**Swivel caster with foot brake, 80 × 30 mm**

**Who and why**
- Makers of shop carts, racks and workbenches need a caster that rolls easily and stays put when parked.
- Users park with a foot, hands full. A cart that still pivots round its braked wheels counts as not parked.

**Volume and cost**
- 200,000 a year.
- Factory cost at most €2.50, assembled.

**Fits**
- Wheel 80 × 30 mm, as on the cart makers' drawings.
- Cart pad 120 × 90 mm, with captive M8 nuts on 80 × 60 mm centres. The 80 mm pitch varies by ±2 mm. Bolts enter from below.
- Overall height at most 125 mm.
- Nothing reaches more than 125 mm from the swivel axis, braked or free.
- Mass at most 0.9 kg.

**Load and duty**
- Cart of 180 kg on four casters, of which three may carry it: 600 N each, standing.
- 450 N each while rolling, up to 4 km/h.
- To meet ISO 22883.

**Brake**
- One foot action stops both rolling and swivelling; the foot also releases it. At most 100 N either way.
- Works with a safety shoe whose toe is 45 mm high.
- Two braked casters hold the full cart on a 1 in 12 ramp, also with 1 mm worn off the tread, without adjustment.
- Parked at any heading, the caster turns no more than 30° before it is held.
- 10,000 operations, with treads of up to 150 N.

**Environment**
- Indoors, 0 to 40 °C, dusty and often mopped.
- Quiet over tile joints.

## Design

**What the cart does to one caster**

The brief asks for 600 N standing. I rate the caster at 700 N and use that for strength; for the same reason I take treads of 200 N, not 150 N.

- Tipping: the wheel trails the swivel axis by 35 mm, so the fork sees 700 × 35 = 24.5 N m.
- Skid: if a locked, loaded tyre is dragged sideways at a friction of 0.7, the swivel lock sees 0.7 × 700 × 35 = 17 N m.
- Ramp: 180 × 9.81 / 12 / 2 = 73.6 N at each braked tread. At the same friction the brake must press with 73.6 / 0.7 = 105 N.

**How far the wheel trails, and what it turns on**

Turning a 30 mm tread on the spot takes roughly 0.7 × 450 × 7.5 = 2.4 N m.

| Choice | Option | Result |
|---|---|---|
| Trail | 20 mm | 118 N of side push to turn the caster |
| | **35 mm** | 68 N |
| | 45 mm | 53 N, but tipping and skid moments grow by 29% |
| Swivel | Greased plain washers | About 0.12 × 450 × 35 = 1.9 N m of friction, nearly doubling the push |
| | Bought bearings | Turn easily, but add machined races to a €2.50 caster |
| | **Loose balls in pressed tracks** | Turn easily; the sheet is already there |
| Brake | Separate wheel and swivel locks | Two foot actions |
| | **One rocker for both** | One action |
| Brake cam | Separate bar across the fork | One more piece to make and fix |
| | **Hood lanced from the fork** | No extra piece |

**Two ball rows, one riveted stack**

The upper row has 26 balls of 6 mm on a 51 mm circle. The load line, 35 mm out, falls outside that circle, so the upper row alone would let the fork tip. A lower row of 22 balls of 5 mm on a 36 mm circle holds the front. With each row's force taken at its extreme ball, the lower row carries 700 × (35 − 25.5) / (25.5 + 18) = 153 N and the upper row 853 N. Spread over several balls, both are higher.

Top plate, shim, lower cup and kingpin form one fixed stack, and the fork's crown runs between the rows. The stack's gap is nominally 1 mm. Two drawn depths at ±0.3 mm and three smaller errors of ±0.1 mm can move it by 0.9 mm, far too much for ball play. So each head is gauged and gets a pack of DIN 988 rings that leaves 0.04 to 0.14 mm. The rivet then clamps the rings, not the balls.

A leaning rubber lip on the crown wipes the plate and shields the upper row from mop water and dust coming from the side.

**One rocker, two locks**

The rocker turns on a 4 mm rivet above the wheel, 3 mm clear of the tyre. Treading the pedal swings it 11°:

- Its rear end, the shoe, starts 3.5 mm off the tread and has 3.2 mm of stroke left after touching. The shoe is itself a spring, so this surplus becomes pressure and follows wear. I estimate 200 N new and 120 N after 1 mm of wear. Four teeth cross the shoe where it meets the tyre, 0.5 mm from root to crest. Half of that stands above the face and half is sunk into it, so the mean height, to which these figures refer, stays the same. My ramp estimates don't count their bite.
- A thin catch leaf, riveted to it behind the pivot, reaches forward over the pivot. Its two teeth rise into the lower cup. The cup has 16 notches, one every 22.5°. If the teeth land between notches, the leaf bends and springs in as the fork turns.

The pedal is hinged on the rocker. Its rounded nose rides down the hood's ramp and passes under a bar of 3 mm radius, just past dead centre, where shoe and return spring hold it. A toe under the pad lifts it back. When the pedal has turned 33° its wings land on heels of the rocker, so a heavy foot doesn't load the cam alone. At 11.8° of rocker swing two horns meet the cup and spare the shoe.

**A quiet wheel from two equal pressings**

A solid rubber tyre is squeezed between two discs from one tool, back to back. At 4 km/h I use plain bearings: a greased nylon bush on a 12 mm steel sleeve sees 450 / (12 × 40.2) = 0.93 MPa at 0.167 m/s, or 0.16 MPa m/s. Dry nylon takes about 0.1, so a rolling test must show that the grease lasts; if not, the bush needs a self-lubricating grade. The sleeve is 41 mm long, the same as the gap between the legs, so the M8 bolt clamps legs and sleeve while the 40.2 mm bush keeps 0.8 mm of float.

**Made by the hundred thousand**

At 200,000 a year dies pay for themselves, and the cost aim favours sheet throughout.

| Piece | Material | Process and what it asks |
|---|---|---|
| Top plate, 2.5 mm; fork and lower cup, 2 mm | DC01 | Press or draw, pierce, carbonitride, zinc. Soft enough to draw, then hard for the balls; generous radii, no undercut |
| Rim discs, 1.2 mm | DC01 | Draw, pierce, zinc; walls open outward |
| Rocker, 1.5 mm | C45 | Progressive die while soft, harden to 48 HRC, blacken; reliefs where bends end, and the shoe's teeth coined after its bends |
| Pedal, 2.5 mm | S355 | Progressive die, drill, carbonitride, zinc |
| Catch leaf, 0.8 mm; return spring, 0.5 mm | Spring steel | Cut from hard strip, zinc, bake; only gentle bends |
| Kingpin | C10C | Cold head, zinc; tail stays soft for riveting |
| Dust seal; hub bush | TPE; PA6 | Injection mould; draft. The bush's bore is reamed straight |
| Tyre | Natural rubber | Compression mould, parted at mid-tread |
| Axle sleeve | S235 | Turn from drawn tube, zinc |

Balls, shim rings, rivets, bolt and lock nut are bought.

**Closing the head before the wheel goes in**

1. Set the seal on the fork, load the upper balls inside it, add the plate and drop in the kingpin.
2. Turn the head over. Load the lower balls, gauge, add shims and cup, and rivet the kingpin.
3. Rivet both leaves to the rocker and hinge the pedal. Push this unit up into the fork's tail and set the cross rivet.
4. Lay bush and tyre in one disc, close with the other and set three rivets. Add the sleeve, lift the wheel between the legs, and fit bolt and nut.

**Against the brief**

| Target | Verdict |
|---|---|
| Wheel 80 × 30 mm | Met |
| Pad 120 × 90 mm, M8 on 80 × 60 mm, ±2 mm | Met: plate 105 × 80 mm, slots 9 mm wide. The hood passes 10 mm under the plate; a bolt head with washer needs 7 mm |
| Height 125 mm | Met: 110 mm |
| Reach 125 mm | Met: about 109 mm, at the pad's corners |
| Mass 0.9 kg | Met: 0.78 kg |
| 600 N standing, 450 N rolling, ISO 22883 | To be tested |
| One action stops both | Met by layout |
| 100 N by foot | To be tested; estimate 50 N down, 30 to 60 N up |
| 45 mm toe | Met: locked pad about 50 mm above the floor |
| 1 in 12 ramp, 74 N per tread | To be tested, dry and wet; estimate, dry, 140 N new, 84 N after 1 mm of wear |
| Held within 30° | Met: notches every 22.5° |
| 10,000 operations | To be tested |
| Damp, dust, 0 to 40 °C, noise | To be tested |
| €2.50 | Not costed. Pressed ball tracks, the lanced hood and the shared disc tool serve it |

**Where it is thin**

- Upper track: at 700 N the soft core under the 0.4 mm case probably yields slightly beneath the most loaded balls, and the track beds in. This is still open: the contact stress must be worked out, and the track given a deeper case or a groove that fits the balls more closely.
- Rocker: the reliefs in its arms are highly stressed by hard treads. I estimate 12,000 treads at 200 N; first samples need a cycle test.
- Catch: with play and load I expect 1.3 to 1.7 mm of bite. A further 0.3 mm of error leaves only 1.0 mm on one flank. The errors from cross rivet to cup have yet to be added up, and that flank checked at 17 N m; if it falls short, the catch must rise higher or be thicker.
- Shoe: its pressure depends on the rubber's stiffness and fades with wear. The brief rules out adjustment, so the shoe alone must make up for wear. After 1 mm of wear a smooth shoe would hold the ramp only at a friction above 73.6 / 120 = 0.61, which a mopped tyre may not give, and the cart could run away. That is why the shoe has teeth that bite into the rubber, though they may mark it. Whether they bite enough is unproven: before release they must pass a test on a wet, worn tread. If they slip, the shoe needs more stroke or a stiffer spring.
- Looks: the rocker's arms and heels show 2 to 4 mm below the fork's skirt.

design.py (build123d, millimetres) builds the pieces and their assembly, and ends with product, the parts list, where each made piece names the folder of its shop programs. Its other words: bodies: what moves as one, the first standing still; joins: how the copies of a body hold; joints: a tree, each at 0 in the pose drawn; holds_by: the pair that keeps a setting, or hand, or load; stops: copies that meet at the end of a range; followers: pushed along until they touch; springs: their two ends; order: each copy with the way it comes from, and how far; show: about six seconds of the product at work; stands: false if it is held, hung or bolted down; mounted: what a wall, door or bench holds; bends: pressed aside as the other moves; carries: the load of its use; yearly: how many are made in a year; spec: the ratings, loads, sizes and flows of such a product.

FILE: design.py
"""Swivel caster 80 x 30 with top plate and a pedal that locks wheel and swivel."""
from math import cos, hypot, radians, sin, tan

from build123d import *


# Main sizes; the swivel axis is z, and the wheel trails toward +x
HEIGHT, OFFSET, WHEEL_D, WHEEL_W = 110, 35, 80, 30
AXLE = (OFFSET, WHEEL_D / 2)
SWIVEL_POSE, WHEEL_POSE = 9, 3
RATED_LOAD = 700  # newtons, standing

# Top plate, for four M8 bolts on the 80 x 60 caster pattern; they go in from below, and the tail passes under their heads
PLATE_L, PLATE_W, PLATE_T, PLATE_R = 105, 80, 2.5, 5
BOLT_PATTERN, SLOT_W, SLOT_TRAVEL, SLOT_ANGLE = (80, 60), 9, 4, 20
DISH_DEPTH, DISH_ANGLE, DISH_R = 3.5, 30, 4

# Swivel head
UPPER_BALL, UPPER_TRACK, UPPER_COUNT = 6, 25.5, 26
LOWER_BALL, LOWER_TRACK, LOWER_COUNT = 5, 18, 22
GROOVE_DEPTH, GROOVE_EASE = 0.5, 0.2  # both rows run in grease
BALL_PLAY = 0.04  # the least: each head is gauged before riveting, and shimmed to this play or up to 0.1 more
SHIM_BORE, SHIM_D, SHIM_T = 12, 18, 1  # DIN 988, between plate and cup; the mean of a pack that is picked in steps of 0.1
PIN_HEAD_D, PIN_HEAD_H, PIN_EDGE_R = 25, 3.2, 2
PIN_AF, PIN_PLAY, PIN_SET_D, PIN_SET_H = 10, 0.15, 14, 3  # the hexagon keys cup to plate
CUP_T, CUP_D, CUP_BOSS, CUP_TROUGH, CUP_R = 2, 57, 10.2, 13.4, 2
CUP_LIP, CUP_LIP_ANGLE = 2.2, 40
TEETH, TOOTH_ROOT, NOTCH_W = 16, 22.7, 5.4
SEAL_D, SEAL_H, SEAL_WALL = 66, 5.5, 3
LIP_T, LIP_H, LIP_SQUEEZE = 0.8, 2.8, 0.4  # the lip leans outward, away from the balls, and wipes the plate

# Fork
FORK_T, FORK_W, CROWN_D, CROWN_Z, CROWN_R, BLEND_R = 2, 45, 66, 102, 5, 3
CROWN_HOLE = 29
FACET_AT, FACET_ANGLE, CREASE_R = 31.4, 75, 10  # the cheeks drop straight, with no undercut
NOSE_Z, FRONT_ANGLE, EYE_R, AXLE_HOLE = 92, 48, 11.5, 8.2
THROAT_X, THROAT_R, SKIRT_Z, SKIRT_R = 40, 11, 77, 7
PIVOT, PIVOT_D, HOLE_PLAY = (37, 85), 4, 0.2
TAIL_ANGLE, TAIL_GAP, TAIL_L, TAIL_R = 10, 9, 47, 7.5  # measured from the pivot, along and across the tail
WINDOW_FROM, WINDOW_TO, WINDOW_W, WINDOW_R = 8.5, 43.5, 20, 1
# A hood is lanced up across the window; its greased underside is the brake's cam, a ramp that ends in a round bar
BAR_AT, BAR_R, BAR_LIP = 25.5, 1, 25
HOOD_RUN = [0.3, (BAR_R, -63), 2.3, (5.5, 38), 8.2]  # straights, and bends as (inside radius, angle)

# Rocker, measured from the pivot; as it swings, the shoe presses on the tyre and the catch rises into the teeth
ROCKER_T, ROCKER_R, ROCKER_WEB, ROCKER_TILT = 1.5, 2.25, 3.8, 3
SIDE_PLAY = 0.2  # the arms run on the fork's walls, well outside the tyre
WEB_FROM, WEB_TO, EYE_TOP, EYE_LOW = 5.5, 17.5, 4.1, -7
ARM_RELIEF, ARM_RELIEF_R = 1.5, 1.4  # a round relief in each arm where its bend ends
DEEP_TO, DEEP_LOW = 20, -7.8  # the arms keep their depth under it, where they carry the foot's load without the web
HORN_L, HORN_TOP, HORN_R, ROCKER_SWING = 28.7, -1.4, 2, 11.8  # under a hard tread the horns meet the cup's ring inside its notches, and spare the shoe
JOGGLE_RUN = [0.2, (ROCKER_R, -28), ROCKER_T, (ROCKER_R, 28), 20]  # the arms step in, to leave room for the pedal rivet's ends
HINGE_AT, EAR_R = (27, -1), 4
# The shoe is a spring: locked, it bends back by about 2, and so follows a worn tread
SHOE_RUN = [0.4, (3, -73), 8, (6, 47), 4.5]
SHOE_W, SHOE_R, SHOE_ROOT = 17, 4, 26
SHOE_TEETH, SHOE_TOOTH, SHOE_PITCH = 4, 0.5, 9  # coined across the shoe, half above its face and half below, so many degrees apart round its bend
WAIST, WAIST_R = 4.5, 7  # the web sweeps in from the bends to the shoe, so that both bend evenly

# Catch leaf, measured from the pivot; if it lands on the teeth it bends, and springs into the next notches as the fork turns
LEAF_T, LEAF_W, LEAF_NOTCH = 0.8, 32, (12.5, 14)  # the notch lets the pedal down onto the rocker
CATCH_L, CATCH_W, CATCH_DEPTH, CATCH_PITCH = 16, 4.3, 6.5, 9.8  # two teeth; an outer flank bears first, and draws the leaf into the notch
LEAF_RIVET_D, LEAF_RIVET_AT, LEAF_RIVET_PITCH = 3, 13, 23

# Return spring, a forked leaf under the same rivets; its two prongs bear on the tail's roof ahead of the pivot
SPRING_T, SPRING_RUN, SPRING_FREE = 0.5, [7.3, (2, -6.1), 20], 4.5  # free, it is bent so many degrees further
PRONG_L, PRONG_W, PRONG_SPAN = 15.5, 2.5, 30  # the prongs taper, so that they bend along their whole length

# Pedal, measured from its hinge; its nose rides down the hood and locks behind the bar, and a toe under the pad frees it
PEDAL_T, PEDAL_R = 2.5, 2
PEDAL_TOP, PEDAL_TRAVEL = 8.3, 33
NOSE_W, NOSE_RUN = 13, [0.3, (PEDAL_R, -44), 3.4, (PEDAL_R, 97), 4.6]
CHEEK_TO, WING = 5, (11.5, 13.5, 16.5)  # the wings: where they begin, how far they land on the rocker's heels, and where they end
RELIEF_DEPTH, RELIEF_R = 1.6, (1.5, 4.8)  # the foot's load passes round this relief, from cheek to wing
PAD_W, PAD_R, NECK_W, NECK_TO = 40, 2.5, 26.5, 21
NECK_RUN = [0.5, (3, 40), 0.5]
PAD_RUN = [3, (40, -11), 8]

# Wheel
DISC_T, RIM_D, RIM_MOUTH, RIM_H, RIM_DROP, WEB_D, DISC_R = 1.2, 68, 30, 14.9, 0.8, 53, 2.4
HUB_FOOT, HUB_R = 12.6, 1.5
HUB_H, HUB_TOP = 14, 11.5
RIVET_CIRCLE, RIVET_D, RIVETS = 38, 5, 3
TREAD_R, TYRE_EDGE, SEAM_H = 3, 0.9, 0.2
TYRE_SEAT = [(27.5, 3.4), (29.7, 12.5), (31.6, 14.3)]  # radius and half width; each flange squeezes it by 0.6
BUSH_L, BUSH_BORE, BUSH_END, BUSH_D = 40.2, 12.2, 18, 19.6  # it turns, greased, on the sleeve
KEYS, KEY_W, KEY_L, SEAT_PLAY = 3, 2.4, 2, 0.1  # keys on each end of the bush make it turn with the discs
RIBS, RIB_W, RIB_L = 12, 2, 22  # ribs on the bush bear on the walls of the two bosses
SLEEVE_D, SLEEVE_BORE, SLEEVE_CHAMFER = 12, 8.4, 0.4

# Fasteners
BOLT_D, BOLT_PITCH, BOLT_L, BOLT_HEAD, HEX_AF = 8, 1.25, 55, 5.3, 13  # ISO 4017, M8
NUT_H, NUT_HEX, NUT_CROWN = 8, 6.8, 11.5  # ISO 7042, tightened to 10 N m
ROLL_D, ROLL_H, ROLL_BORE = 6, 0.6, 2.8  # the rolled end of a semi-tubular rivet
OVAL_D, OVAL_H, ROLL_DEPTH = 7, 1.2, 2.5  # its head, and the bore that is left

# Places worked out from the sizes
INNER_W = FORK_W - 2 * FORK_T
DISH_Z = HEIGHT - DISH_DEPTH
CUP_Z = DISH_Z - PLATE_T - SHIM_T
UPPER_Z = CROWN_Z - GROOVE_DEPTH + UPPER_BALL / 2
LOWER_Z = CROWN_Z - FORK_T + GROOVE_DEPTH - LOWER_BALL / 2 - BALL_PLAY
TOOTH_SLOPE = TAIL_ANGLE + ROCKER_TILT  # the cup's teeth lie parallel to the released catch, so that its flanks enter along their whole length
TAIL = Location((PIVOT[0], 0, PIVOT[1]), (0, TAIL_ANGLE, 0))
WHEEL = Location((AXLE[0], 0, AXLE[1]), (90, 0, WHEEL_POSE))
ROCKER, HINGE = TAIL * Rot(Y=ROCKER_TILT), Vector(*HINGE_AT).rotate(Axis.Z, ROCKER_TILT)
ROCKER_W = INNER_W - 2 * SIDE_PLAY
ROCKER_FLAT = ROCKER_W - 2 * (ROCKER_T + ROCKER_R)
JOGGLE_ANGLE = radians(JOGGLE_RUN[3][1])
HINGE_W = ROCKER_W - 2 * ((2 * ROCKER_R + ROCKER_T) * (1 - cos(JOGGLE_ANGLE)) + JOGGLE_RUN[2] * sin(JOGGLE_ANGLE))
LEAF_Z, LEAF_TO = ROCKER_WEB + ROCKER_T, LEAF_RIVET_AT + 1.5 * LEAF_RIVET_D
LEAF_RIVETS = [(LEAF_RIVET_AT, side * LEAF_RIVET_PITCH / 2) for side in (-1, 1)]
LEAF_GRIP = ROCKER_T + LEAF_T + SPRING_T
PEDAL = TAIL * Pos(HINGE_AT[0], 0, HINGE_AT[1])
PEDAL_W = HINGE_W - 2 * (ROCKER_T + SIDE_PLAY)
PEDAL_FLAT = PEDAL_W - 2 * (PEDAL_T + PEDAL_R)
UP = (Align.CENTER, Align.CENTER, Align.MIN)


def polar(length, angle):
    return Vector(length * cos(radians(angle)), length * sin(radians(angle)))


def formed(points, radii, t):
    """Section of a pressed sheet, from the corners of its middle line and their inside radii."""
    with BuildSketch() as section:
        with BuildLine():
            FilletPolyline(points, radius=[r + t / 2 for r in radii])
        trace(line_width=t)
    return section.sketch


def bent(start, heading, run, t):
    """Middle line of a bent strip, from a run of straights and bends, and its last straight."""
    with BuildLine() as middle:
        last = Line(start, Vector(start) + Vector(heading) * run[0])
        for (radius, angle), length in zip(run[1::2], run[2::2]):
            arc = JernArc(last @ 1, last % 1, radius + t / 2, angle)
            last = Line(arc @ 1, arc @ 1 + (arc % 1) * length)
    return middle.line, last


def rounded(corners):
    """A face from corners (x, y, radius)."""
    with BuildSketch() as face:
        with BuildLine():
            FilletPolyline([c[:2] for c in corners], radius=[c[2] for c in corners], close=True)
        make_face()
    return face.sketch


def symmetric(half):
    return rounded([(x, -y, r) for x, y, r in half] + half[::-1])


def strip(middle, width, t, first_r, last_r):
    """A bent strip with the corners at its two ends rounded."""
    line, last = middle
    with BuildPart() as part:
        with BuildSketch(Plane.XZ):
            trace(line, t)
        extrude(amount=width / 2, both=True)
        for end, radius in ((line.edges()[0] @ 0, first_r), (last @ 1, last_r)):
            if radius:
                fillet(part.edges().filter_by(lambda e: abs(e.length - t) < 0.01).sort_by_distance((end.X, 0, end.Y))[:2], radius)
    return part.part


def plate_section(reach):
    """The shoulder of the dish is the upper ball track."""
    track_r, top = UPPER_BALL / 2 + GROOVE_EASE, HEIGHT - PLATE_T / 2
    rim = UPPER_TRACK - (track_r + PLATE_T / 2) * tan(radians(DISH_ANGLE / 2))
    floor = rim - DISH_DEPTH / tan(radians(DISH_ANGLE))
    return formed([(0, top - DISH_DEPTH), (floor, top - DISH_DEPTH), (rim, top), (reach, top)], [DISH_R, track_r], PLATE_T)


def plate_slots():
    """Both ends of each bolt slot."""
    half = polar(SLOT_TRAVEL / 2, SLOT_ANGLE)
    return [[(i * (BOLT_PATTERN[0] / 2 + end * half.X), j * (BOLT_PATTERN[1] / 2 + end * half.Y)) for end in (-1, 1)] for i in (-1, 1) for j in (-1, 1)]


def key_hole():
    return RegularPolygon((PIN_AF + PIN_PLAY) / 2, 6, major_radius=False, mode=Mode.PRIVATE)


def make_top_plate():
    with BuildPart() as plate:
        with BuildSketch(Plane.XZ):
            add(plate_section(PLATE_L))
        revolve()
        with BuildSketch():
            RectangleRounded(PLATE_L, PLATE_W, PLATE_R)
            add(key_hole(), mode=Mode.SUBTRACT)
            for ends in plate_slots():
                SlotArc(Edge.make_line(*ends), SLOT_W, mode=Mode.SUBTRACT)
        extrude(amount=HEIGHT + 1, mode=Mode.INTERSECT)
    return plate.part


def kingpin_head():
    with BuildPart() as head:
        with Locations((0, 0, DISH_Z)):
            Cylinder(PIN_HEAD_D / 2, PIN_HEAD_H, align=UP)
        fillet(head.edges().group_by(Axis.Z)[-1], PIN_EDGE_R)
        with BuildSketch(Plane.XY.offset(DISH_Z)):
            RegularPolygon(PIN_AF / 2, 6, major_radius=False)
        extrude(amount=-PLATE_T - SHIM_T - CUP_T)
    return head.part


def make_kingpin():
    with BuildPart() as pin:
        add(kingpin_head())
        with Locations((0, 0, CUP_Z - CUP_T - PIN_SET_H)):
            Cylinder(PIN_SET_D / 2, PIN_SET_H, align=UP)  # the tail, riveted over
        fillet(pin.edges().group_by(Axis.Z)[0], PIN_EDGE_R)
    return pin.part


def make_shim():
    with BuildPart() as shim:
        Cylinder(SHIM_D / 2, SHIM_T, align=UP)
        Hole(SHIM_BORE / 2)
    return shim.part


def cup_section(reach):
    """Boss, ball trough and the turned-down flange that carries the teeth."""
    track_r = LOWER_BALL / 2 + GROOVE_EASE
    top, low = CUP_Z - CUP_T / 2, LOWER_Z - (LOWER_BALL + CUP_T) / 2
    foot = LOWER_TRACK + (track_r + CUP_T / 2) * tan(radians(CUP_LIP_ANGLE / 2))
    lip = foot + CUP_LIP / tan(radians(CUP_LIP_ANGLE))
    rim = low + CUP_LIP - (reach - lip) * tan(radians(TOOTH_SLOPE))
    corners = [(0, top), (CUP_BOSS, top), (CUP_TROUGH, low), (foot, low), (lip, low + CUP_LIP), (reach, rim)]
    return formed(corners, [CUP_R, CUP_R, track_r, CUP_R], CUP_T)


def cup_outline():
    with BuildSketch() as outline:
        Circle(CUP_D / 2)
        with PolarLocations(CUP_D / 2, TEETH, 180 / TEETH - SWIVEL_POSE):
            RectangleRounded(CUP_D - 2 * TOOTH_ROOT, NOTCH_W, CUP_T / 2, mode=Mode.SUBTRACT)
    return outline.sketch


def make_lower_cup():
    with BuildPart() as cup:
        with BuildSketch(Plane.XZ):
            add(cup_section(CUP_D))
        revolve()
        with BuildSketch():
            add(cup_outline())
            add(key_hole(), mode=Mode.SUBTRACT)
        extrude(amount=HEIGHT, mode=Mode.INTERSECT)
    return cup.part


def crown(inset, base):
    """The round head of the fork with its two flat cheeks, from the height base up."""
    with BuildPart() as drum:
        with BuildSketch(Plane.XY.offset(base)) as plan:
            Circle(CROWN_D / 2 - inset)
            with PolarLocations(FACET_AT - inset, 2, -FACET_ANGLE, 4 * FACET_ANGLE):
                Rectangle(CROWN_D, CROWN_D, align=(Align.MIN, Align.CENTER), mode=Mode.SUBTRACT)
            fillet([v for v in plan.vertices() if abs(v.Y) > FORK_W / 2], CREASE_R - inset)
        extrude(amount=CROWN_Z - inset - base)
        fillet(drum.edges().group_by(Axis.Z)[-1], CROWN_R - inset)
    return drum.part


def make_dust_seal():
    tip, outer = HEIGHT - PLATE_T + LIP_SQUEEZE, SEAL_D / 2
    inner, root, draft = outer - SEAL_WALL, tip - LIP_H, SEAL_H * tan(radians(1))
    seat = crown(0, NOSE_Z)
    with BuildPart() as seal:
        with BuildSketch(Plane.XZ):
            Polygon((outer, root - SEAL_H), (outer + draft, root - LIP_T / 2), (inner + LIP_T, root), (outer, tip), (outer - LIP_T, tip),
                    (inner, root), (inner + draft, root - SEAL_H), align=None)
        revolve()
        add(seat, mode=Mode.SUBTRACT)  # it sits all round on the crown's shoulder, and the cheeks turn it
    return seal.part


def fork_body(inset):
    """The solid inside the fork's outer face (inset 0) or inner face (inset FORK_T), before trimming."""
    base = AXLE[1] - 2 * EYE_R
    with BuildPart() as tail:
        with BuildSketch(Plane.XZ):
            front, rear = (Vector(*PIVOT) + polar(u, -TAIL_ANGLE) + polar(TAIL_GAP + FORK_T - inset, 90 - TAIL_ANGLE) for u in (-TAIL_L / 2, TAIL_L + 10))
            Polygon((front.X, base), (rear.X, base), rear, front, align=None)
        extrude(amount=FORK_W / 2 - inset, both=True)
        fillet(tail.faces().sort_by(Axis.Z)[-1].edges().sort_by(SortBy.LENGTH)[-2:], TAIL_R - inset)
    drum = crown(inset, base)
    with BuildPart() as body:
        add(drum)
        add(tail.part)
        fillet([e for e in body.edges(Select.NEW) if e.center().Z > base + 1], BLEND_R + inset)
        # the two ball tracks are coined into the crown
        with Locations((0, 0, UPPER_Z + GROOVE_EASE)):
            Torus(UPPER_TRACK, UPPER_BALL / 2 + GROOVE_EASE + inset, mode=Mode.SUBTRACT)
        with BuildSketch(Plane.XZ):
            with Locations((LOWER_TRACK, LOWER_Z + BALL_PLAY - GROOVE_EASE)):
                Circle(LOWER_BALL / 2 + GROOVE_EASE + FORK_T - inset)
            split(bisect_by=Plane.ZX.offset(CROWN_Z - inset - GROOVE_DEPTH / 2))
        revolve()
    return body.part


def fork_outline():
    """The trim line, seen from the side."""
    eye = Vector(*AXLE)
    heel, front = eye + polar(EYE_R, 10), eye + polar(EYE_R, 270 - FRONT_ANGLE)
    nose = front + polar((NOSE_Z - front.Y) / sin(radians(FRONT_ANGLE)), 180 - FRONT_ANGLE)
    end = Vector(*PIVOT) + polar(TAIL_L, -TAIL_ANGLE)
    skirt = end + polar((SKIRT_Z - end.Y) / cos(radians(TAIL_ANGLE)), 90 - TAIL_ANGLE)
    top = end + polar(HEIGHT, 90 - TAIL_ANGLE)
    with BuildSketch() as outline:
        with BuildLine():
            FilletPolyline(front, nose, (-CROWN_D, NOSE_Z), radius=THROAT_R)
            Polyline((-CROWN_D, NOSE_Z), (-CROWN_D, top.Y), top)
            FilletPolyline(top, skirt, (THROAT_X, SKIRT_Z), heel, radius=[SKIRT_R, THROAT_R])
            ThreePointArc(heel, eye + polar(EYE_R, -90), front)
        make_face()
    return outline.sketch


def hood_line():
    """From the bar's lip forward: the bar, the ramp and the hood's top."""
    lip = Vector(BAR_AT, TAIL_GAP + FORK_T + BAR_R) + polar(BAR_R + FORK_T / 2, BAR_LIP - 90) + polar(HOOD_RUN[0], BAR_LIP)
    return bent(lip, polar(1, 180 + BAR_LIP), HOOD_RUN, FORK_T)


def make_fork():
    hood = TAIL * strip(hood_line(), WINDOW_W, FORK_T, 0, 0)
    with BuildPart() as fork:
        add(fork_body(0))
        add(fork_body(FORK_T), mode=Mode.SUBTRACT)
        with BuildSketch(Plane.XZ):
            add(fork_outline())
            with Locations(AXLE):
                Circle(AXLE_HOLE / 2, mode=Mode.SUBTRACT)
            with Locations(PIVOT):
                Circle((PIVOT_D + HOLE_PLAY) / 2, mode=Mode.SUBTRACT)
        extrude(amount=CROWN_D, both=True, mode=Mode.INTERSECT)
        Cylinder(CROWN_HOLE / 2, HEIGHT, align=UP, mode=Mode.SUBTRACT)
        with BuildSketch(Plane(TAIL)):
            with Locations(((WINDOW_FROM + WINDOW_TO) / 2, 0)):
                RectangleRounded(WINDOW_TO - WINDOW_FROM, WINDOW_W, WINDOW_R)
        extrude(amount=TAIL_GAP + 2 * FORK_T, mode=Mode.SUBTRACT)
        add(hood)
    return fork.part


def locked_pedal(x, z):
    """A point of the trodden pedal, in the rocker's frame."""
    return tuple(HINGE + Vector(x, z).rotate(Axis.Z, ROCKER_TILT - PEDAL_TRAVEL))[:2]


def rocker_arm():
    """A side arm, from its horn to the heel that stops the pedal past dead centre."""
    top, land, r = ROCKER_WEB - ROCKER_R, PEDAL_TOP - PEDAL_T, ROCKER_T / 2
    heel = [(*locked_pedal(x, z), r) for x, z in ((WING[1] + r, land - 2 * r), (WING[1] + r, land), (WING[0] - r, land))]
    with BuildSketch() as arm:
        add(rounded([(WEB_FROM, top, 0), (WEB_FROM - 1, top, 1.5), (2, EYE_TOP, 4), (-2, EYE_TOP, 5), (-HORN_L / 2, HORN_TOP, 10), (-HORN_L, HORN_TOP, HORN_R),
                     (-HORN_L, HORN_TOP - 5, HORN_R), (0, EYE_LOW, 20), (DEEP_TO, DEEP_LOW, 10), (HINGE.X + 2, HINGE.Y - EAR_R, 10), *heel,
                     (HINGE.X + 3, HINGE.Y + EAR_R, 4), (WEB_TO + 5.5, HINGE.Y + EAR_R, 3), (WEB_TO + 2.5, top - ARM_RELIEF, ARM_RELIEF_R),
                     (WEB_TO, top - ARM_RELIEF, ARM_RELIEF_R), (WEB_TO, top, 0)]))
        with Locations((0, 0), HINGE):
            Circle((PIVOT_D + HOLE_PLAY) / 2, mode=Mode.SUBTRACT)
    return arm.sketch


def rocker_web():
    """The flat web between the bends, tapered to the shoe."""
    return symmetric([(WEB_FROM, ROCKER_FLAT / 2, 0), (WEB_TO, ROCKER_FLAT / 2, 0), (WEB_TO, ROCKER_FLAT / 2 - WAIST, WAIST_R), (SHOE_ROOT - 1.3, SHOE_W / 2, 4), (SHOE_ROOT, SHOE_W / 2, 0)])


def joggle():
    return bent((WEB_TO, (ROCKER_W - ROCKER_T) / 2), (1, 0), JOGGLE_RUN, ROCKER_T)


def flanges(width, top, t, r):
    """Both bends of a channel that opens downward, seen along its length."""
    with BuildSketch() as bends:
        with Locations((width / 2 - t - r, top - t - r)):
            Circle(r + t)
            Circle(r, mode=Mode.SUBTRACT)
            Rectangle(r + t, r + t, align=Align.MIN, mode=Mode.INTERSECT)
        mirror(about=Plane.YZ)
    return bends.sketch


def shoe_teeth(last, count, way):
    """Triangles across the shoe's bend, where it meets the tyre: its teeth (way 1), or the grooves beside them (way -1)."""
    (_, down), (inner, back) = SHOE_RUN[1::2]
    face, rise = inner + ROCKER_T, way * SHOE_TOOTH / 2
    centre = last @ 0 + (last % 0).rotate(Axis.Z, 90) * (inner + ROCKER_T / 2)
    with BuildSketch() as teeth:
        for n in range(count):
            angle = down + back - 90 + (n - (count + 1) / 2) * SHOE_PITCH
            foot = [centre + polar(face - rise, angle + side * 0.4 * SHOE_PITCH) for side in (way, -way)]
            Polygon(centre + polar(face + rise, angle), foot[0], foot[1], align=None)
    return teeth.sketch

def make_rocker():
    """The web carries both leaves and runs on, over the pedal's rivet, as the shoe."""
    shoe = bent((SHOE_ROOT, LEAF_Z - ROCKER_T / 2), (1, 0), SHOE_RUN, ROCKER_T)
    plan, side = joggle()[0], rocker_arm()
    with BuildPart() as rocker:
        with BuildSketch():
            trace(plan, ROCKER_T)
            with Locations((WEB_TO, ROCKER_W / 2)):
                Rectangle(WEB_TO + HORN_L, ROCKER_T, align=Align.MAX)
            mirror(about=Plane.XZ)
        extrude(amount=TAIL_GAP, both=True)
        with BuildSketch(Plane.XZ):
            add(side)
        extrude(amount=ROCKER_W, both=True, mode=Mode.INTERSECT)
        with BuildSketch(Plane.YZ.offset(WEB_FROM)):
            add(flanges(ROCKER_W, LEAF_Z, ROCKER_T, ROCKER_R))
        extrude(amount=WEB_TO - WEB_FROM)
        with BuildSketch(Plane.XY.offset(ROCKER_WEB)):
            add(riveted(rocker_web()))
        extrude(amount=ROCKER_T)
        add(strip(shoe, SHOE_W, ROCKER_T, 0, SHOE_R))
        for count, way, mode in ((SHOE_TEETH + 1, -1, Mode.SUBTRACT), (SHOE_TEETH, 1, Mode.ADD)):
            with BuildSketch(Plane.XZ):
                add(shoe_teeth(shoe[1], count, way))
            extrude(amount=SHOE_W / 2 - 1, both=True, mode=mode)
    return rocker.part


def riveted(outline):
    with BuildSketch() as face:
        add(outline)
        with Locations(*LEAF_RIVETS):
            Circle((LEAF_RIVET_D + HOLE_PLAY) / 2, mode=Mode.SUBTRACT)
    return face.sketch

def leaf(front):
    """Either leaf: its own front, and the root that both share."""
    notch, side = LEAF_NOTCH[1] / 2, LEAF_W / 2
    return symmetric([*front, (LEAF_RIVET_AT - 6, side, 4), (LEAF_TO, side, 2), (LEAF_TO, notch, 1), (LEAF_NOTCH[0], notch, 1)])


def catch_outline():
    """Its teeth point at the swivel axis, and it tapers to them, so that it bends evenly."""
    tip, flank, across = Vector(-CATCH_L, CATCH_PITCH / 2), polar(CATCH_DEPTH, 180 / TEETH), polar(CATCH_W / 2, 90 + 180 / TEETH)
    tooth = [(tip - across + flank, 2), (tip - across, 0.5), (tip + across, 0.5), (tip + across + flank, 4)]
    return leaf([(at.X, at.Y, r) for at, r in tooth])


def make_catch_leaf():
    with BuildPart() as catch:
        with BuildSketch():
            add(riveted(catch_outline()))
        extrude(amount=LEAF_T)
    return catch.part


def spring_line():
    return bent((LEAF_TO, SPRING_T / 2), (-1, 0), SPRING_RUN, SPRING_T)


def spring_outline():
    tip, outer = (spring_line()[1] @ 1).X + SPRING_T, PRONG_SPAN / 2
    return leaf([(tip + PRONG_L, LEAF_NOTCH[1] / 2, 4), (tip, outer - PRONG_W, 1), (tip, outer, 1)])


def make_return_spring():
    plan = riveted(spring_outline())
    with BuildPart() as spring:
        add(strip(spring_line(), LEAF_W, SPRING_T, 0, 0))
        with BuildSketch():
            add(plan)
        extrude(amount=TAIL_GAP, mode=Mode.INTERSECT)
    return spring.part


def pedal_cheek():
    """A side flange, which carries the hinge."""
    top = PEDAL_TOP - PEDAL_T - PEDAL_R
    with BuildSketch() as cheek:
        add(rounded([(-EAR_R, top, 0), (-EAR_R, -EAR_R, EAR_R), (CHEEK_TO, -EAR_R, EAR_R), (CHEEK_TO, top, 0)]))
        Circle((PIVOT_D + HOLE_PLAY) / 2, mode=Mode.SUBTRACT)
    return cheek.sketch


def pedal_web():
    """The flat web, with reliefs beside the nose and behind the cheeks, and the two wings."""
    nose, side, wing, r = NOSE_W / 2, PEDAL_FLAT / 2, HINGE_W / 2 - SIDE_PLAY, 0.45 * PEDAL_T
    relief = [(x, side - RELIEF_DEPTH, radius) for x, radius in zip((CHEEK_TO, WING[0]), RELIEF_R)]
    return symmetric([(0, nose, 0), (PEDAL_T / 2, nose, r), (PEDAL_T / 2, nose + PEDAL_T, r), (-EAR_R, nose + PEDAL_T, r), (-EAR_R, side, 0), (CHEEK_TO, side, 0),
                      *relief, (WING[0], wing, r), (WING[2], wing, PEDAL_R), (NECK_TO - 2, NECK_W / 2, 3), (NECK_TO, NECK_W / 2, 0)])


def pedal_lines():
    """Middle lines of the neck, the pad and the nose."""
    middle = PEDAL_TOP - PEDAL_T / 2
    neck = bent((NECK_TO, middle), (1, 0), NECK_RUN, PEDAL_T)
    return neck, bent(neck[1] @ 1, neck[1] % 1, PAD_RUN, PEDAL_T), bent((0, middle), (-1, 0), NOSE_RUN, PEDAL_T)


def make_pedal():
    neck, pad, nose = pedal_lines()
    with BuildPart() as pedal:
        with BuildSketch(Plane.XY.offset(PEDAL_TOP - PEDAL_T)):
            add(pedal_web())
        extrude(amount=PEDAL_T)
        add(strip(neck, NECK_W, PEDAL_T, 0, 0))
        add(strip(pad, PAD_W, PEDAL_T, PAD_R, PAD_R))
        add(strip(nose, NOSE_W, PEDAL_T, 0, PEDAL_R))
        with BuildSketch(Plane.YZ.offset(-EAR_R)):
            add(flanges(PEDAL_W, PEDAL_TOP, PEDAL_T, PEDAL_R))
        extrude(amount=EAR_R + CHEEK_TO)
        with BuildSketch(Plane.XZ.offset(-PEDAL_W / 2), Plane.XZ.offset(PEDAL_W / 2 - PEDAL_T)):
            add(pedal_cheek())
        extrude(amount=PEDAL_T)
    return pedal.part


def disc_section(bore, reach):
    """Hub boss, web, rim wall and flange."""
    web, hub = DISC_T / 2, HUB_H - DISC_T / 2
    edge = RIM_H - RIM_DROP * (reach - RIM_MOUTH) / (RIM_D / 2 - RIM_MOUTH)
    corners = [(bore, hub), (HUB_TOP, hub), (HUB_FOOT, web), (WEB_D / 2, web), (RIM_MOUTH, RIM_H), (reach, edge)]
    return formed(corners, [HUB_R, HUB_R, DISC_R, DISC_R], DISC_T)


def hub_seat(play):
    """The keyed end of the bush, or with play the hole that it sits in."""
    with BuildSketch() as seat:
        Circle((BUSH_END + play) / 2)
        with PolarLocations((BUSH_END - 1) / 2, KEYS):
            RectangleRounded(BUSH_D - BUSH_END + 0.8 + 2 * play, KEY_W + 2 * play, 0.6)
    return seat.sketch


def make_rim_disc():
    with BuildPart() as disc:
        with BuildSketch(Plane.XZ):
            add(disc_section(BUSH_END / 2, RIM_D / 2))
        revolve()
        with PolarLocations(RIVET_CIRCLE / 2, 2 * RIVETS):
            Hole((RIVET_D + HOLE_PLAY) / 2)
        with BuildSketch():
            add(hub_seat(SEAT_PLAY))
        extrude(amount=RIM_H, mode=Mode.SUBTRACT)
    return disc.part


def make_tyre():
    rim, side, tread = RIM_D / 2, WHEEL_W / 2, WHEEL_D / 2 - SEAM_H
    half = [*TYRE_SEAT, (rim, side - TYRE_EDGE), (rim + TYRE_EDGE, side), (tread, side)]
    with BuildPart() as tyre:
        with BuildSketch(Plane.XZ) as section:
            Polygon(*[(r, -z) for r, z in half], *half[::-1], align=None)
            fillet(section.vertices().group_by(Axis.X)[-1], TREAD_R)
            with Locations((tread, 0)):
                Rectangle(2 * SEAM_H, 3 * SEAM_H)  # the mould's seam, round the middle of the tread
        revolve()
    return tyre.part


def bush_rib():
    """Its crest follows the inside of the discs' bosses, and its sides have draft."""
    slope = (HUB_FOOT - HUB_TOP) / (HUB_H - DISC_T)
    crest = HUB_FOOT + DISC_T / 2 * (slope - hypot(1, slope))
    with BuildPart() as rib:
        with BuildSketch():
            with Locations((BUSH_END / 2, 0)):
                Rectangle(BUSH_END / 2, RIB_W, align=(Align.MIN, Align.CENTER))
        extrude(amount=RIB_L / 2, taper=1)
        Cone(crest, crest - slope * RIB_L, RIB_L, align=UP, rotation=(0, 0, 180), mode=Mode.INTERSECT)
        mirror(about=Plane.XY)
    return rib.part


def make_hub_bush():
    shoulder, seat, draft, rib = HUB_H - DISC_T, BUSH_END / 2, tan(radians(1)), bush_rib()
    with BuildPart() as bush:
        with BuildSketch(Plane.XZ):
            Polygon((0, 0), (BUSH_D / 2 + shoulder * draft, 0), (BUSH_D / 2, shoulder), (seat, shoulder), (seat, HUB_H),
                    (seat - (BUSH_L / 2 - HUB_H) * draft, BUSH_L / 2), (0, BUSH_L / 2), align=None)
            mirror(about=Plane.XZ)
        revolve()
        with PolarLocations(0, RIBS):
            add(rib)
        with BuildSketch(Plane.XY.offset(shoulder), Plane.XY.offset(-shoulder - KEY_L)):
            add(hub_seat(0))
        extrude(amount=KEY_L)
        Hole(BUSH_BORE / 2)
    return bush.part


def make_axle_sleeve():
    with BuildPart() as sleeve:
        Cylinder(SLEEVE_D / 2, INNER_W, align=UP)
        chamfer(sleeve.edges().filter_by(GeomType.CIRCLE), SLEEVE_CHAMFER)
        Hole(SLEEVE_BORE / 2)
    return sleeve.part


def hexagon(height):
    with BuildPart() as head:
        with BuildSketch():
            RegularPolygon(HEX_AF / 2, 6, major_radius=False)
        extrude(amount=height)
        with BuildSketch(Plane.XZ):
            r = HEX_AF / 2
            Polygon((0, 0), (r, 0), (r + 1.3, 0.8), (r + 1.3, height - 0.8), (r, height), (0, height), align=None)
        revolve(mode=Mode.INTERSECT)
    return head.part


def make_axle_bolt():
    with BuildPart() as bolt:
        add(hexagon(BOLT_HEAD))
        with Locations((0, 0, -BOLT_L)):
            Cylinder(BOLT_D / 2, BOLT_L, align=UP)
        chamfer(bolt.edges().group_by(Axis.Z)[0], 0.6)
    return bolt.part


def make_axle_nut():
    with BuildPart() as nut:
        add(hexagon(NUT_HEX))
        with Locations((0, 0, NUT_HEX)):
            Cone(HEX_AF / 2, NUT_CROWN / 2, NUT_H - NUT_HEX, align=UP)
        Hole(BOLT_D / 2)
    return nut.part


def make_solid_rivet(d, grip):
    with BuildPart() as rivet:
        with BuildSketch(Plane.XZ):
            with BuildLine():
                dome = TangentArc((0, 0.6 * d), (0.875 * d, 0), tangent=(1, 0))
                Polyline(dome @ 1, (d / 2, 0), (d / 2, -grip / 2), (0, -grip / 2), dome @ 0)
            make_face()
        revolve()
        mirror(about=Plane.XY.offset(-grip / 2))
    return rivet.part


def make_hollow_rivet(grip):
    """A semi-tubular rivet as set: oval head, solid shank and rolled end."""
    end = -grip - ROLL_H
    with BuildPart() as rivet:
        with BuildSketch(Plane.XZ) as section:
            with BuildLine():
                dome = TangentArc((0, OVAL_H), (OVAL_D / 2, OVAL_H / 4), tangent=(1, 0))
                Polyline(dome @ 1, (OVAL_D / 2, 0), (PIVOT_D / 2, 0), (PIVOT_D / 2, -grip), (ROLL_D / 2, -grip), (ROLL_D / 2, end), (ROLL_BORE / 2, end),
                         (ROLL_BORE / 2, end + ROLL_DEPTH - ROLL_H), (0, end + ROLL_DEPTH), dome @ 0)
            make_face()
            fillet(section.vertices().group_by(Axis.Y)[0], 0.5)
        revolve()
    return rivet.part


def make_ball(d):
    with BuildPart() as ball:
        Sphere(d / 2)
    return ball.part


if __name__ == "__main__":
    mount = Rot(Z=SWIVEL_POSE)
    upper_ball, lower_ball, disc = make_ball(UPPER_BALL), make_ball(LOWER_BALL), make_rim_disc()
    rim_rivet, leaf_rivet = make_solid_rivet(RIVET_D, 2 * DISC_T), make_solid_rivet(LEAF_RIVET_D, LEAF_GRIP)
    assembly = Compound(children=[
        mount * make_top_plate(),  # Top plate-1
        mount * make_kingpin(),  # Kingpin-1
        Pos(Z=CUP_Z) * make_shim(),  # Shim-1
        mount * make_lower_cup(),  # Lower cup-1
        *[Pos(Z=UPPER_Z) * place * upper_ball for place in PolarLocations(UPPER_TRACK, UPPER_COUNT)],  # Upper ball
        *[Pos(Z=LOWER_Z) * place * lower_ball for place in PolarLocations(LOWER_TRACK, LOWER_COUNT)],  # Lower ball
        Location() * make_dust_seal(),  # Dust seal-1
        Location() * make_fork(),  # Fork-1
        ROCKER * make_rocker(),  # Rocker-1
        ROCKER * Pos(Z=LEAF_Z) * make_catch_leaf(),  # Catch leaf-1
        ROCKER * Pos(Z=LEAF_Z + LEAF_T) * make_return_spring(),  # Return spring-1
        *[ROCKER * Pos(x, y, ROCKER_WEB + LEAF_GRIP) * leaf_rivet for x, y in LEAF_RIVETS],  # Leaf rivet
        TAIL * Rot(X=-90) * Pos(Z=FORK_W / 2) * make_hollow_rivet(FORK_W),  # Cross rivet-1
        PEDAL * make_pedal(),  # Pedal-1
        PEDAL * Rot(X=90) * Pos(Z=HINGE_W / 2) * make_hollow_rivet(HINGE_W),  # Pedal rivet-1
        WHEEL * make_tyre(),  # Tyre-1
        *[WHEEL * Rot(X=side) * disc for side in (0, 180)],  # Rim disc
        *[WHEEL * Pos(Z=DISC_T) * place * rim_rivet for place in PolarLocations(RIVET_CIRCLE / 2, RIVETS, 180 / RIVETS)],  # Rim rivet
        WHEEL * make_hub_bush(),  # Hub bush-1
        WHEEL * Pos(Z=-INNER_W / 2) * make_axle_sleeve(),  # Axle sleeve-1
        WHEEL * Rot(180, 0, 30) * Pos(Z=FORK_W / 2) * make_axle_bolt(),  # Axle bolt-1
        WHEEL * Rot(Z=30) * Pos(Z=FORK_W / 2) * make_axle_nut(),  # Axle nut-1
    ])


def copies(name, count):
    return [f"{name}-{n + 1}" for n in range(count)]


def made(folder, material, finish="zinc steel", **more):
    return {"folder": folder, "material": material, "finish": finish, **more}


def put(names, way, travel):
    return {"put": names, "from": way, "travel": travel}


def hollow_rivet(length, grip, finish, grams):
    name = f"semi-tubular rivet {PIVOT_D} x {length:g}, oval head, cold-drawn steel, grips {grip:.3g}"
    return {"bought": name, "material": "zinc steel", "finish": finish, "grams": grams, "set": True}


upper_balls, lower_balls = copies("Upper ball", UPPER_COUNT), copies("Lower ball", LOWER_COUNT)
rim_rivets, leaf_rivets = copies("Rim rivet", RIVETS), copies("Leaf rivet", len(LEAF_RIVETS))
spring_tips = [list((ROCKER * Pos(at.X, 0, LEAF_Z + LEAF_T + at.Y)).position) for at in (spring_line()[1] @ 0, spring_line()[1] @ 1)]
ABOVE, BELOW, NEAR, FAR = [0, 0, 1], [0, 0, -1], [0, -1, 0], [0, 1, 0]
OVER_TAIL, OVER_WEB = list(Plane(TAIL).z_dir), list(Plane(ROCKER).z_dir)
UNDER_TAIL = [-c for c in OVER_TAIL]

product = {
    "name": "Swivel caster 80 x 30 with total-lock brake",
    "yearly": 200000,
    "pieces": {
        "Top plate": made("top_plate", "steel DC01"),
        "Kingpin": made("kingpin", "cold-heading steel C10C", set=True),
        "Lower cup": made("lower_cup", "steel DC01"),
        "Dust seal": made("dust_seal", "TPE", "#0c2c62 plastic"),
        "Fork": made("fork", "steel DC01"),
        "Rocker": made("rocker", "steel C45", "blackened steel"),
        "Catch leaf": made("catch_leaf", "spring steel", flexible=True),
        "Pedal": made("pedal", "structural steel S355"),  # the cold-forming strip S355MC
        "Return spring": made("return_spring", "spring steel", flexible=True),
        "Tyre": made("tyre", "rubber NR", "black rubber"),
        "Rim disc": made("rim_disc", "steel DC01"),
        "Hub bush": made("hub_bush", "PA6", "black plastic"),
        "Axle sleeve": made("axle_sleeve", "mild steel S235"),
        "Shim": {"bought": f"shim ring {SHIM_BORE} x {SHIM_D} x {SHIM_T}, steel, DIN 988", "material": "steel strip, cold rolled", "finish": "steel", "grams": 1.11},
        "Upper ball": {"bought": f"BALL {UPPER_BALL}"},
        "Lower ball": {"bought": f"BALL {LOWER_BALL}"},
        "Cross rivet": hollow_rivet(47.5, FORK_W, "brass", 4.7),  # yellow zinc
        "Pedal rivet": hollow_rivet(40, HINGE_W, "zinc steel", 4),
        "Leaf rivet": {"bought": f"RIVET {LEAF_RIVET_D}x{LEAF_GRIP:g}", "finish": "zinc steel"},
        "Rim rivet": {"bought": f"RIVET {RIVET_D}x{2 * DISC_T:g}", "finish": "zinc steel"},
        "Axle bolt": {"bought": f"ISO4017 M{BOLT_D}x{BOLT_L}", "finish": "zinc steel"},
        "Axle nut": {"bought": f"all-metal prevailing-torque lock nut M{BOLT_D}, ISO 7042, class 8", "material": "zinc steel", "finish": "zinc steel", "grams": 5.5,
                     "threads": [{"male": False, "d": BOLT_D, "pitch": BOLT_PITCH, "from": [0, 0, 0], "to": [0, 0, NUT_H]}]},
    },
    "bodies": {
        "plate": ["Top plate-1", "Kingpin-1", "Shim-1", "Lower cup-1"],
        # the balls roll round at half the fork's speed
        "fork": ["Fork-1", "Dust seal-1", *upper_balls, *lower_balls, "Cross rivet-1", "Axle sleeve-1", "Axle bolt-1", "Axle nut-1"],
        "wheel": ["Tyre-1", "Rim disc-1", "Rim disc-2", *rim_rivets, "Hub bush-1"],
        "rocker": ["Rocker-1", "Catch leaf-1", "Return spring-1", *leaf_rivets, "Pedal rivet-1"],
        "pedal": ["Pedal-1"],
    },
    "joins": [["Kingpin-1", "Lower cup-1", "stake"], ["Cross rivet-1", "Fork-1", "stake"], ["Pedal rivet-1", "Rocker-1", "stake"]],
    # with the pedal down, the shoe stops the wheel and the catch stops the swivel; shoe and leaves are drawn unbent
    "joints": [
        {"name": "swivel", "type": "hinge", "on": "plate", "moves": "fork", "at": [0, 0, CROWN_Z], "axis": ABOVE},
        {"name": "wheel", "type": "hinge", "on": "fork", "moves": "wheel", "at": list(WHEEL.position), "axis": FAR},
        {"name": "rocker", "type": "hinge", "on": "fork", "moves": "rocker", "at": list(TAIL.position), "axis": FAR, "range": [0, ROCKER_SWING]},
        {"name": "pedal", "type": "hinge", "on": "rocker", "moves": "pedal", "at": list(PEDAL.position), "axis": FAR, "range": [0, PEDAL_TRAVEL],
         "holds_by": ["Pedal-1", "Fork-1"]},  # past dead centre, the sprung shoe and the return spring press its nose behind the bar
    ],
    "followers": [{"joint": "rocker", "between": ["Pedal-1", "Fork-1"], "toward": -1}],
    "stops": [*({"joint": "pedal", "at": at, "between": ["Pedal-1", "Rocker-1"]} for at in (0, PEDAL_TRAVEL)),
              {"joint": "rocker", "at": ROCKER_SWING, "between": ["Rocker-1", "Lower cup-1"]}],
    "bends": [["Return spring-1", "Fork-1"]],
    "springs": [{"copy": "Return spring-1", "from": ["rocker", spring_tips[0]], "to": ["fork", spring_tips[1]]}],
    # the seal fences the upper balls in their groove; the head is then turned over on the kingpin, which is riveted once the gauged shim and the cup are on
    "order": [
        {"put": ["Fork-1"]},
        put(["Dust seal-1"], ABOVE, 20), put(upper_balls[::2], ABOVE, 20), put(upper_balls[1::2], ABOVE, 20), put(["Top plate-1"], ABOVE, 20), put(["Kingpin-1"], ABOVE, 25),
        put(lower_balls[::2], BELOW, 80), put(lower_balls[1::2], BELOW, 80), put(["Shim-1"], BELOW, 80), put(["Lower cup-1"], BELOW, 80),
        {"group": "brake", "steps": [{"put": ["Rocker-1"]}, put(["Catch leaf-1"], OVER_WEB, 10), put(["Return spring-1"], OVER_WEB, 10), put(leaf_rivets, OVER_WEB, 10),
                                     put(["Pedal-1"], OVER_TAIL, 25), put(["Pedal rivet-1"], NEAR, 45)]},
        put(["@brake"], UNDER_TAIL, 80), put(["Cross rivet-1"], FAR, 55),
        {"group": "wheel", "steps": [{"put": ["Rim disc-2"]}, put(["Hub bush-1", "Tyre-1"], NEAR, 45), put(["Rim disc-1"], NEAR, 30), put(rim_rivets, NEAR, 25), put(["Axle sleeve-1"], NEAR, 45)]},
        put(["@wheel"], BELOW, 60), put(["Axle bolt-1"], FAR, 60), put(["Axle nut-1"], NEAR, 15),
    ],
    "show": [
        {"move": {"swivel": 360, "wheel": -720}, "seconds": 3},
        {"move": {"pedal": PEDAL_TRAVEL}, "seconds": 1.5},
        {"move": {"pedal": 0}, "seconds": 1.5},  # a toe lifts it back over centre
    ],
    "stands": False,
    "mounted": ["Top plate-1"],
    "carries": [{"on": ["Axle sleeve-1"], "newtons": RATED_LOAD, "way": ABOVE}],  # the floor pushes on it through the wheel
    "spec": {"size": [None, None, HEIGHT], "grams": 780,
             "loads": [{"on": "Tyre-1", "newtons": RATED_LOAD, "way": ABOVE, "at": [OFFSET, 0, 0]}, {"joint": "pedal", "newtons": 200}],
             "work": [{"drive": "pedal", "by": "foot", "out": "rocker", "travel": 11, "newtons": 8200}]},
}
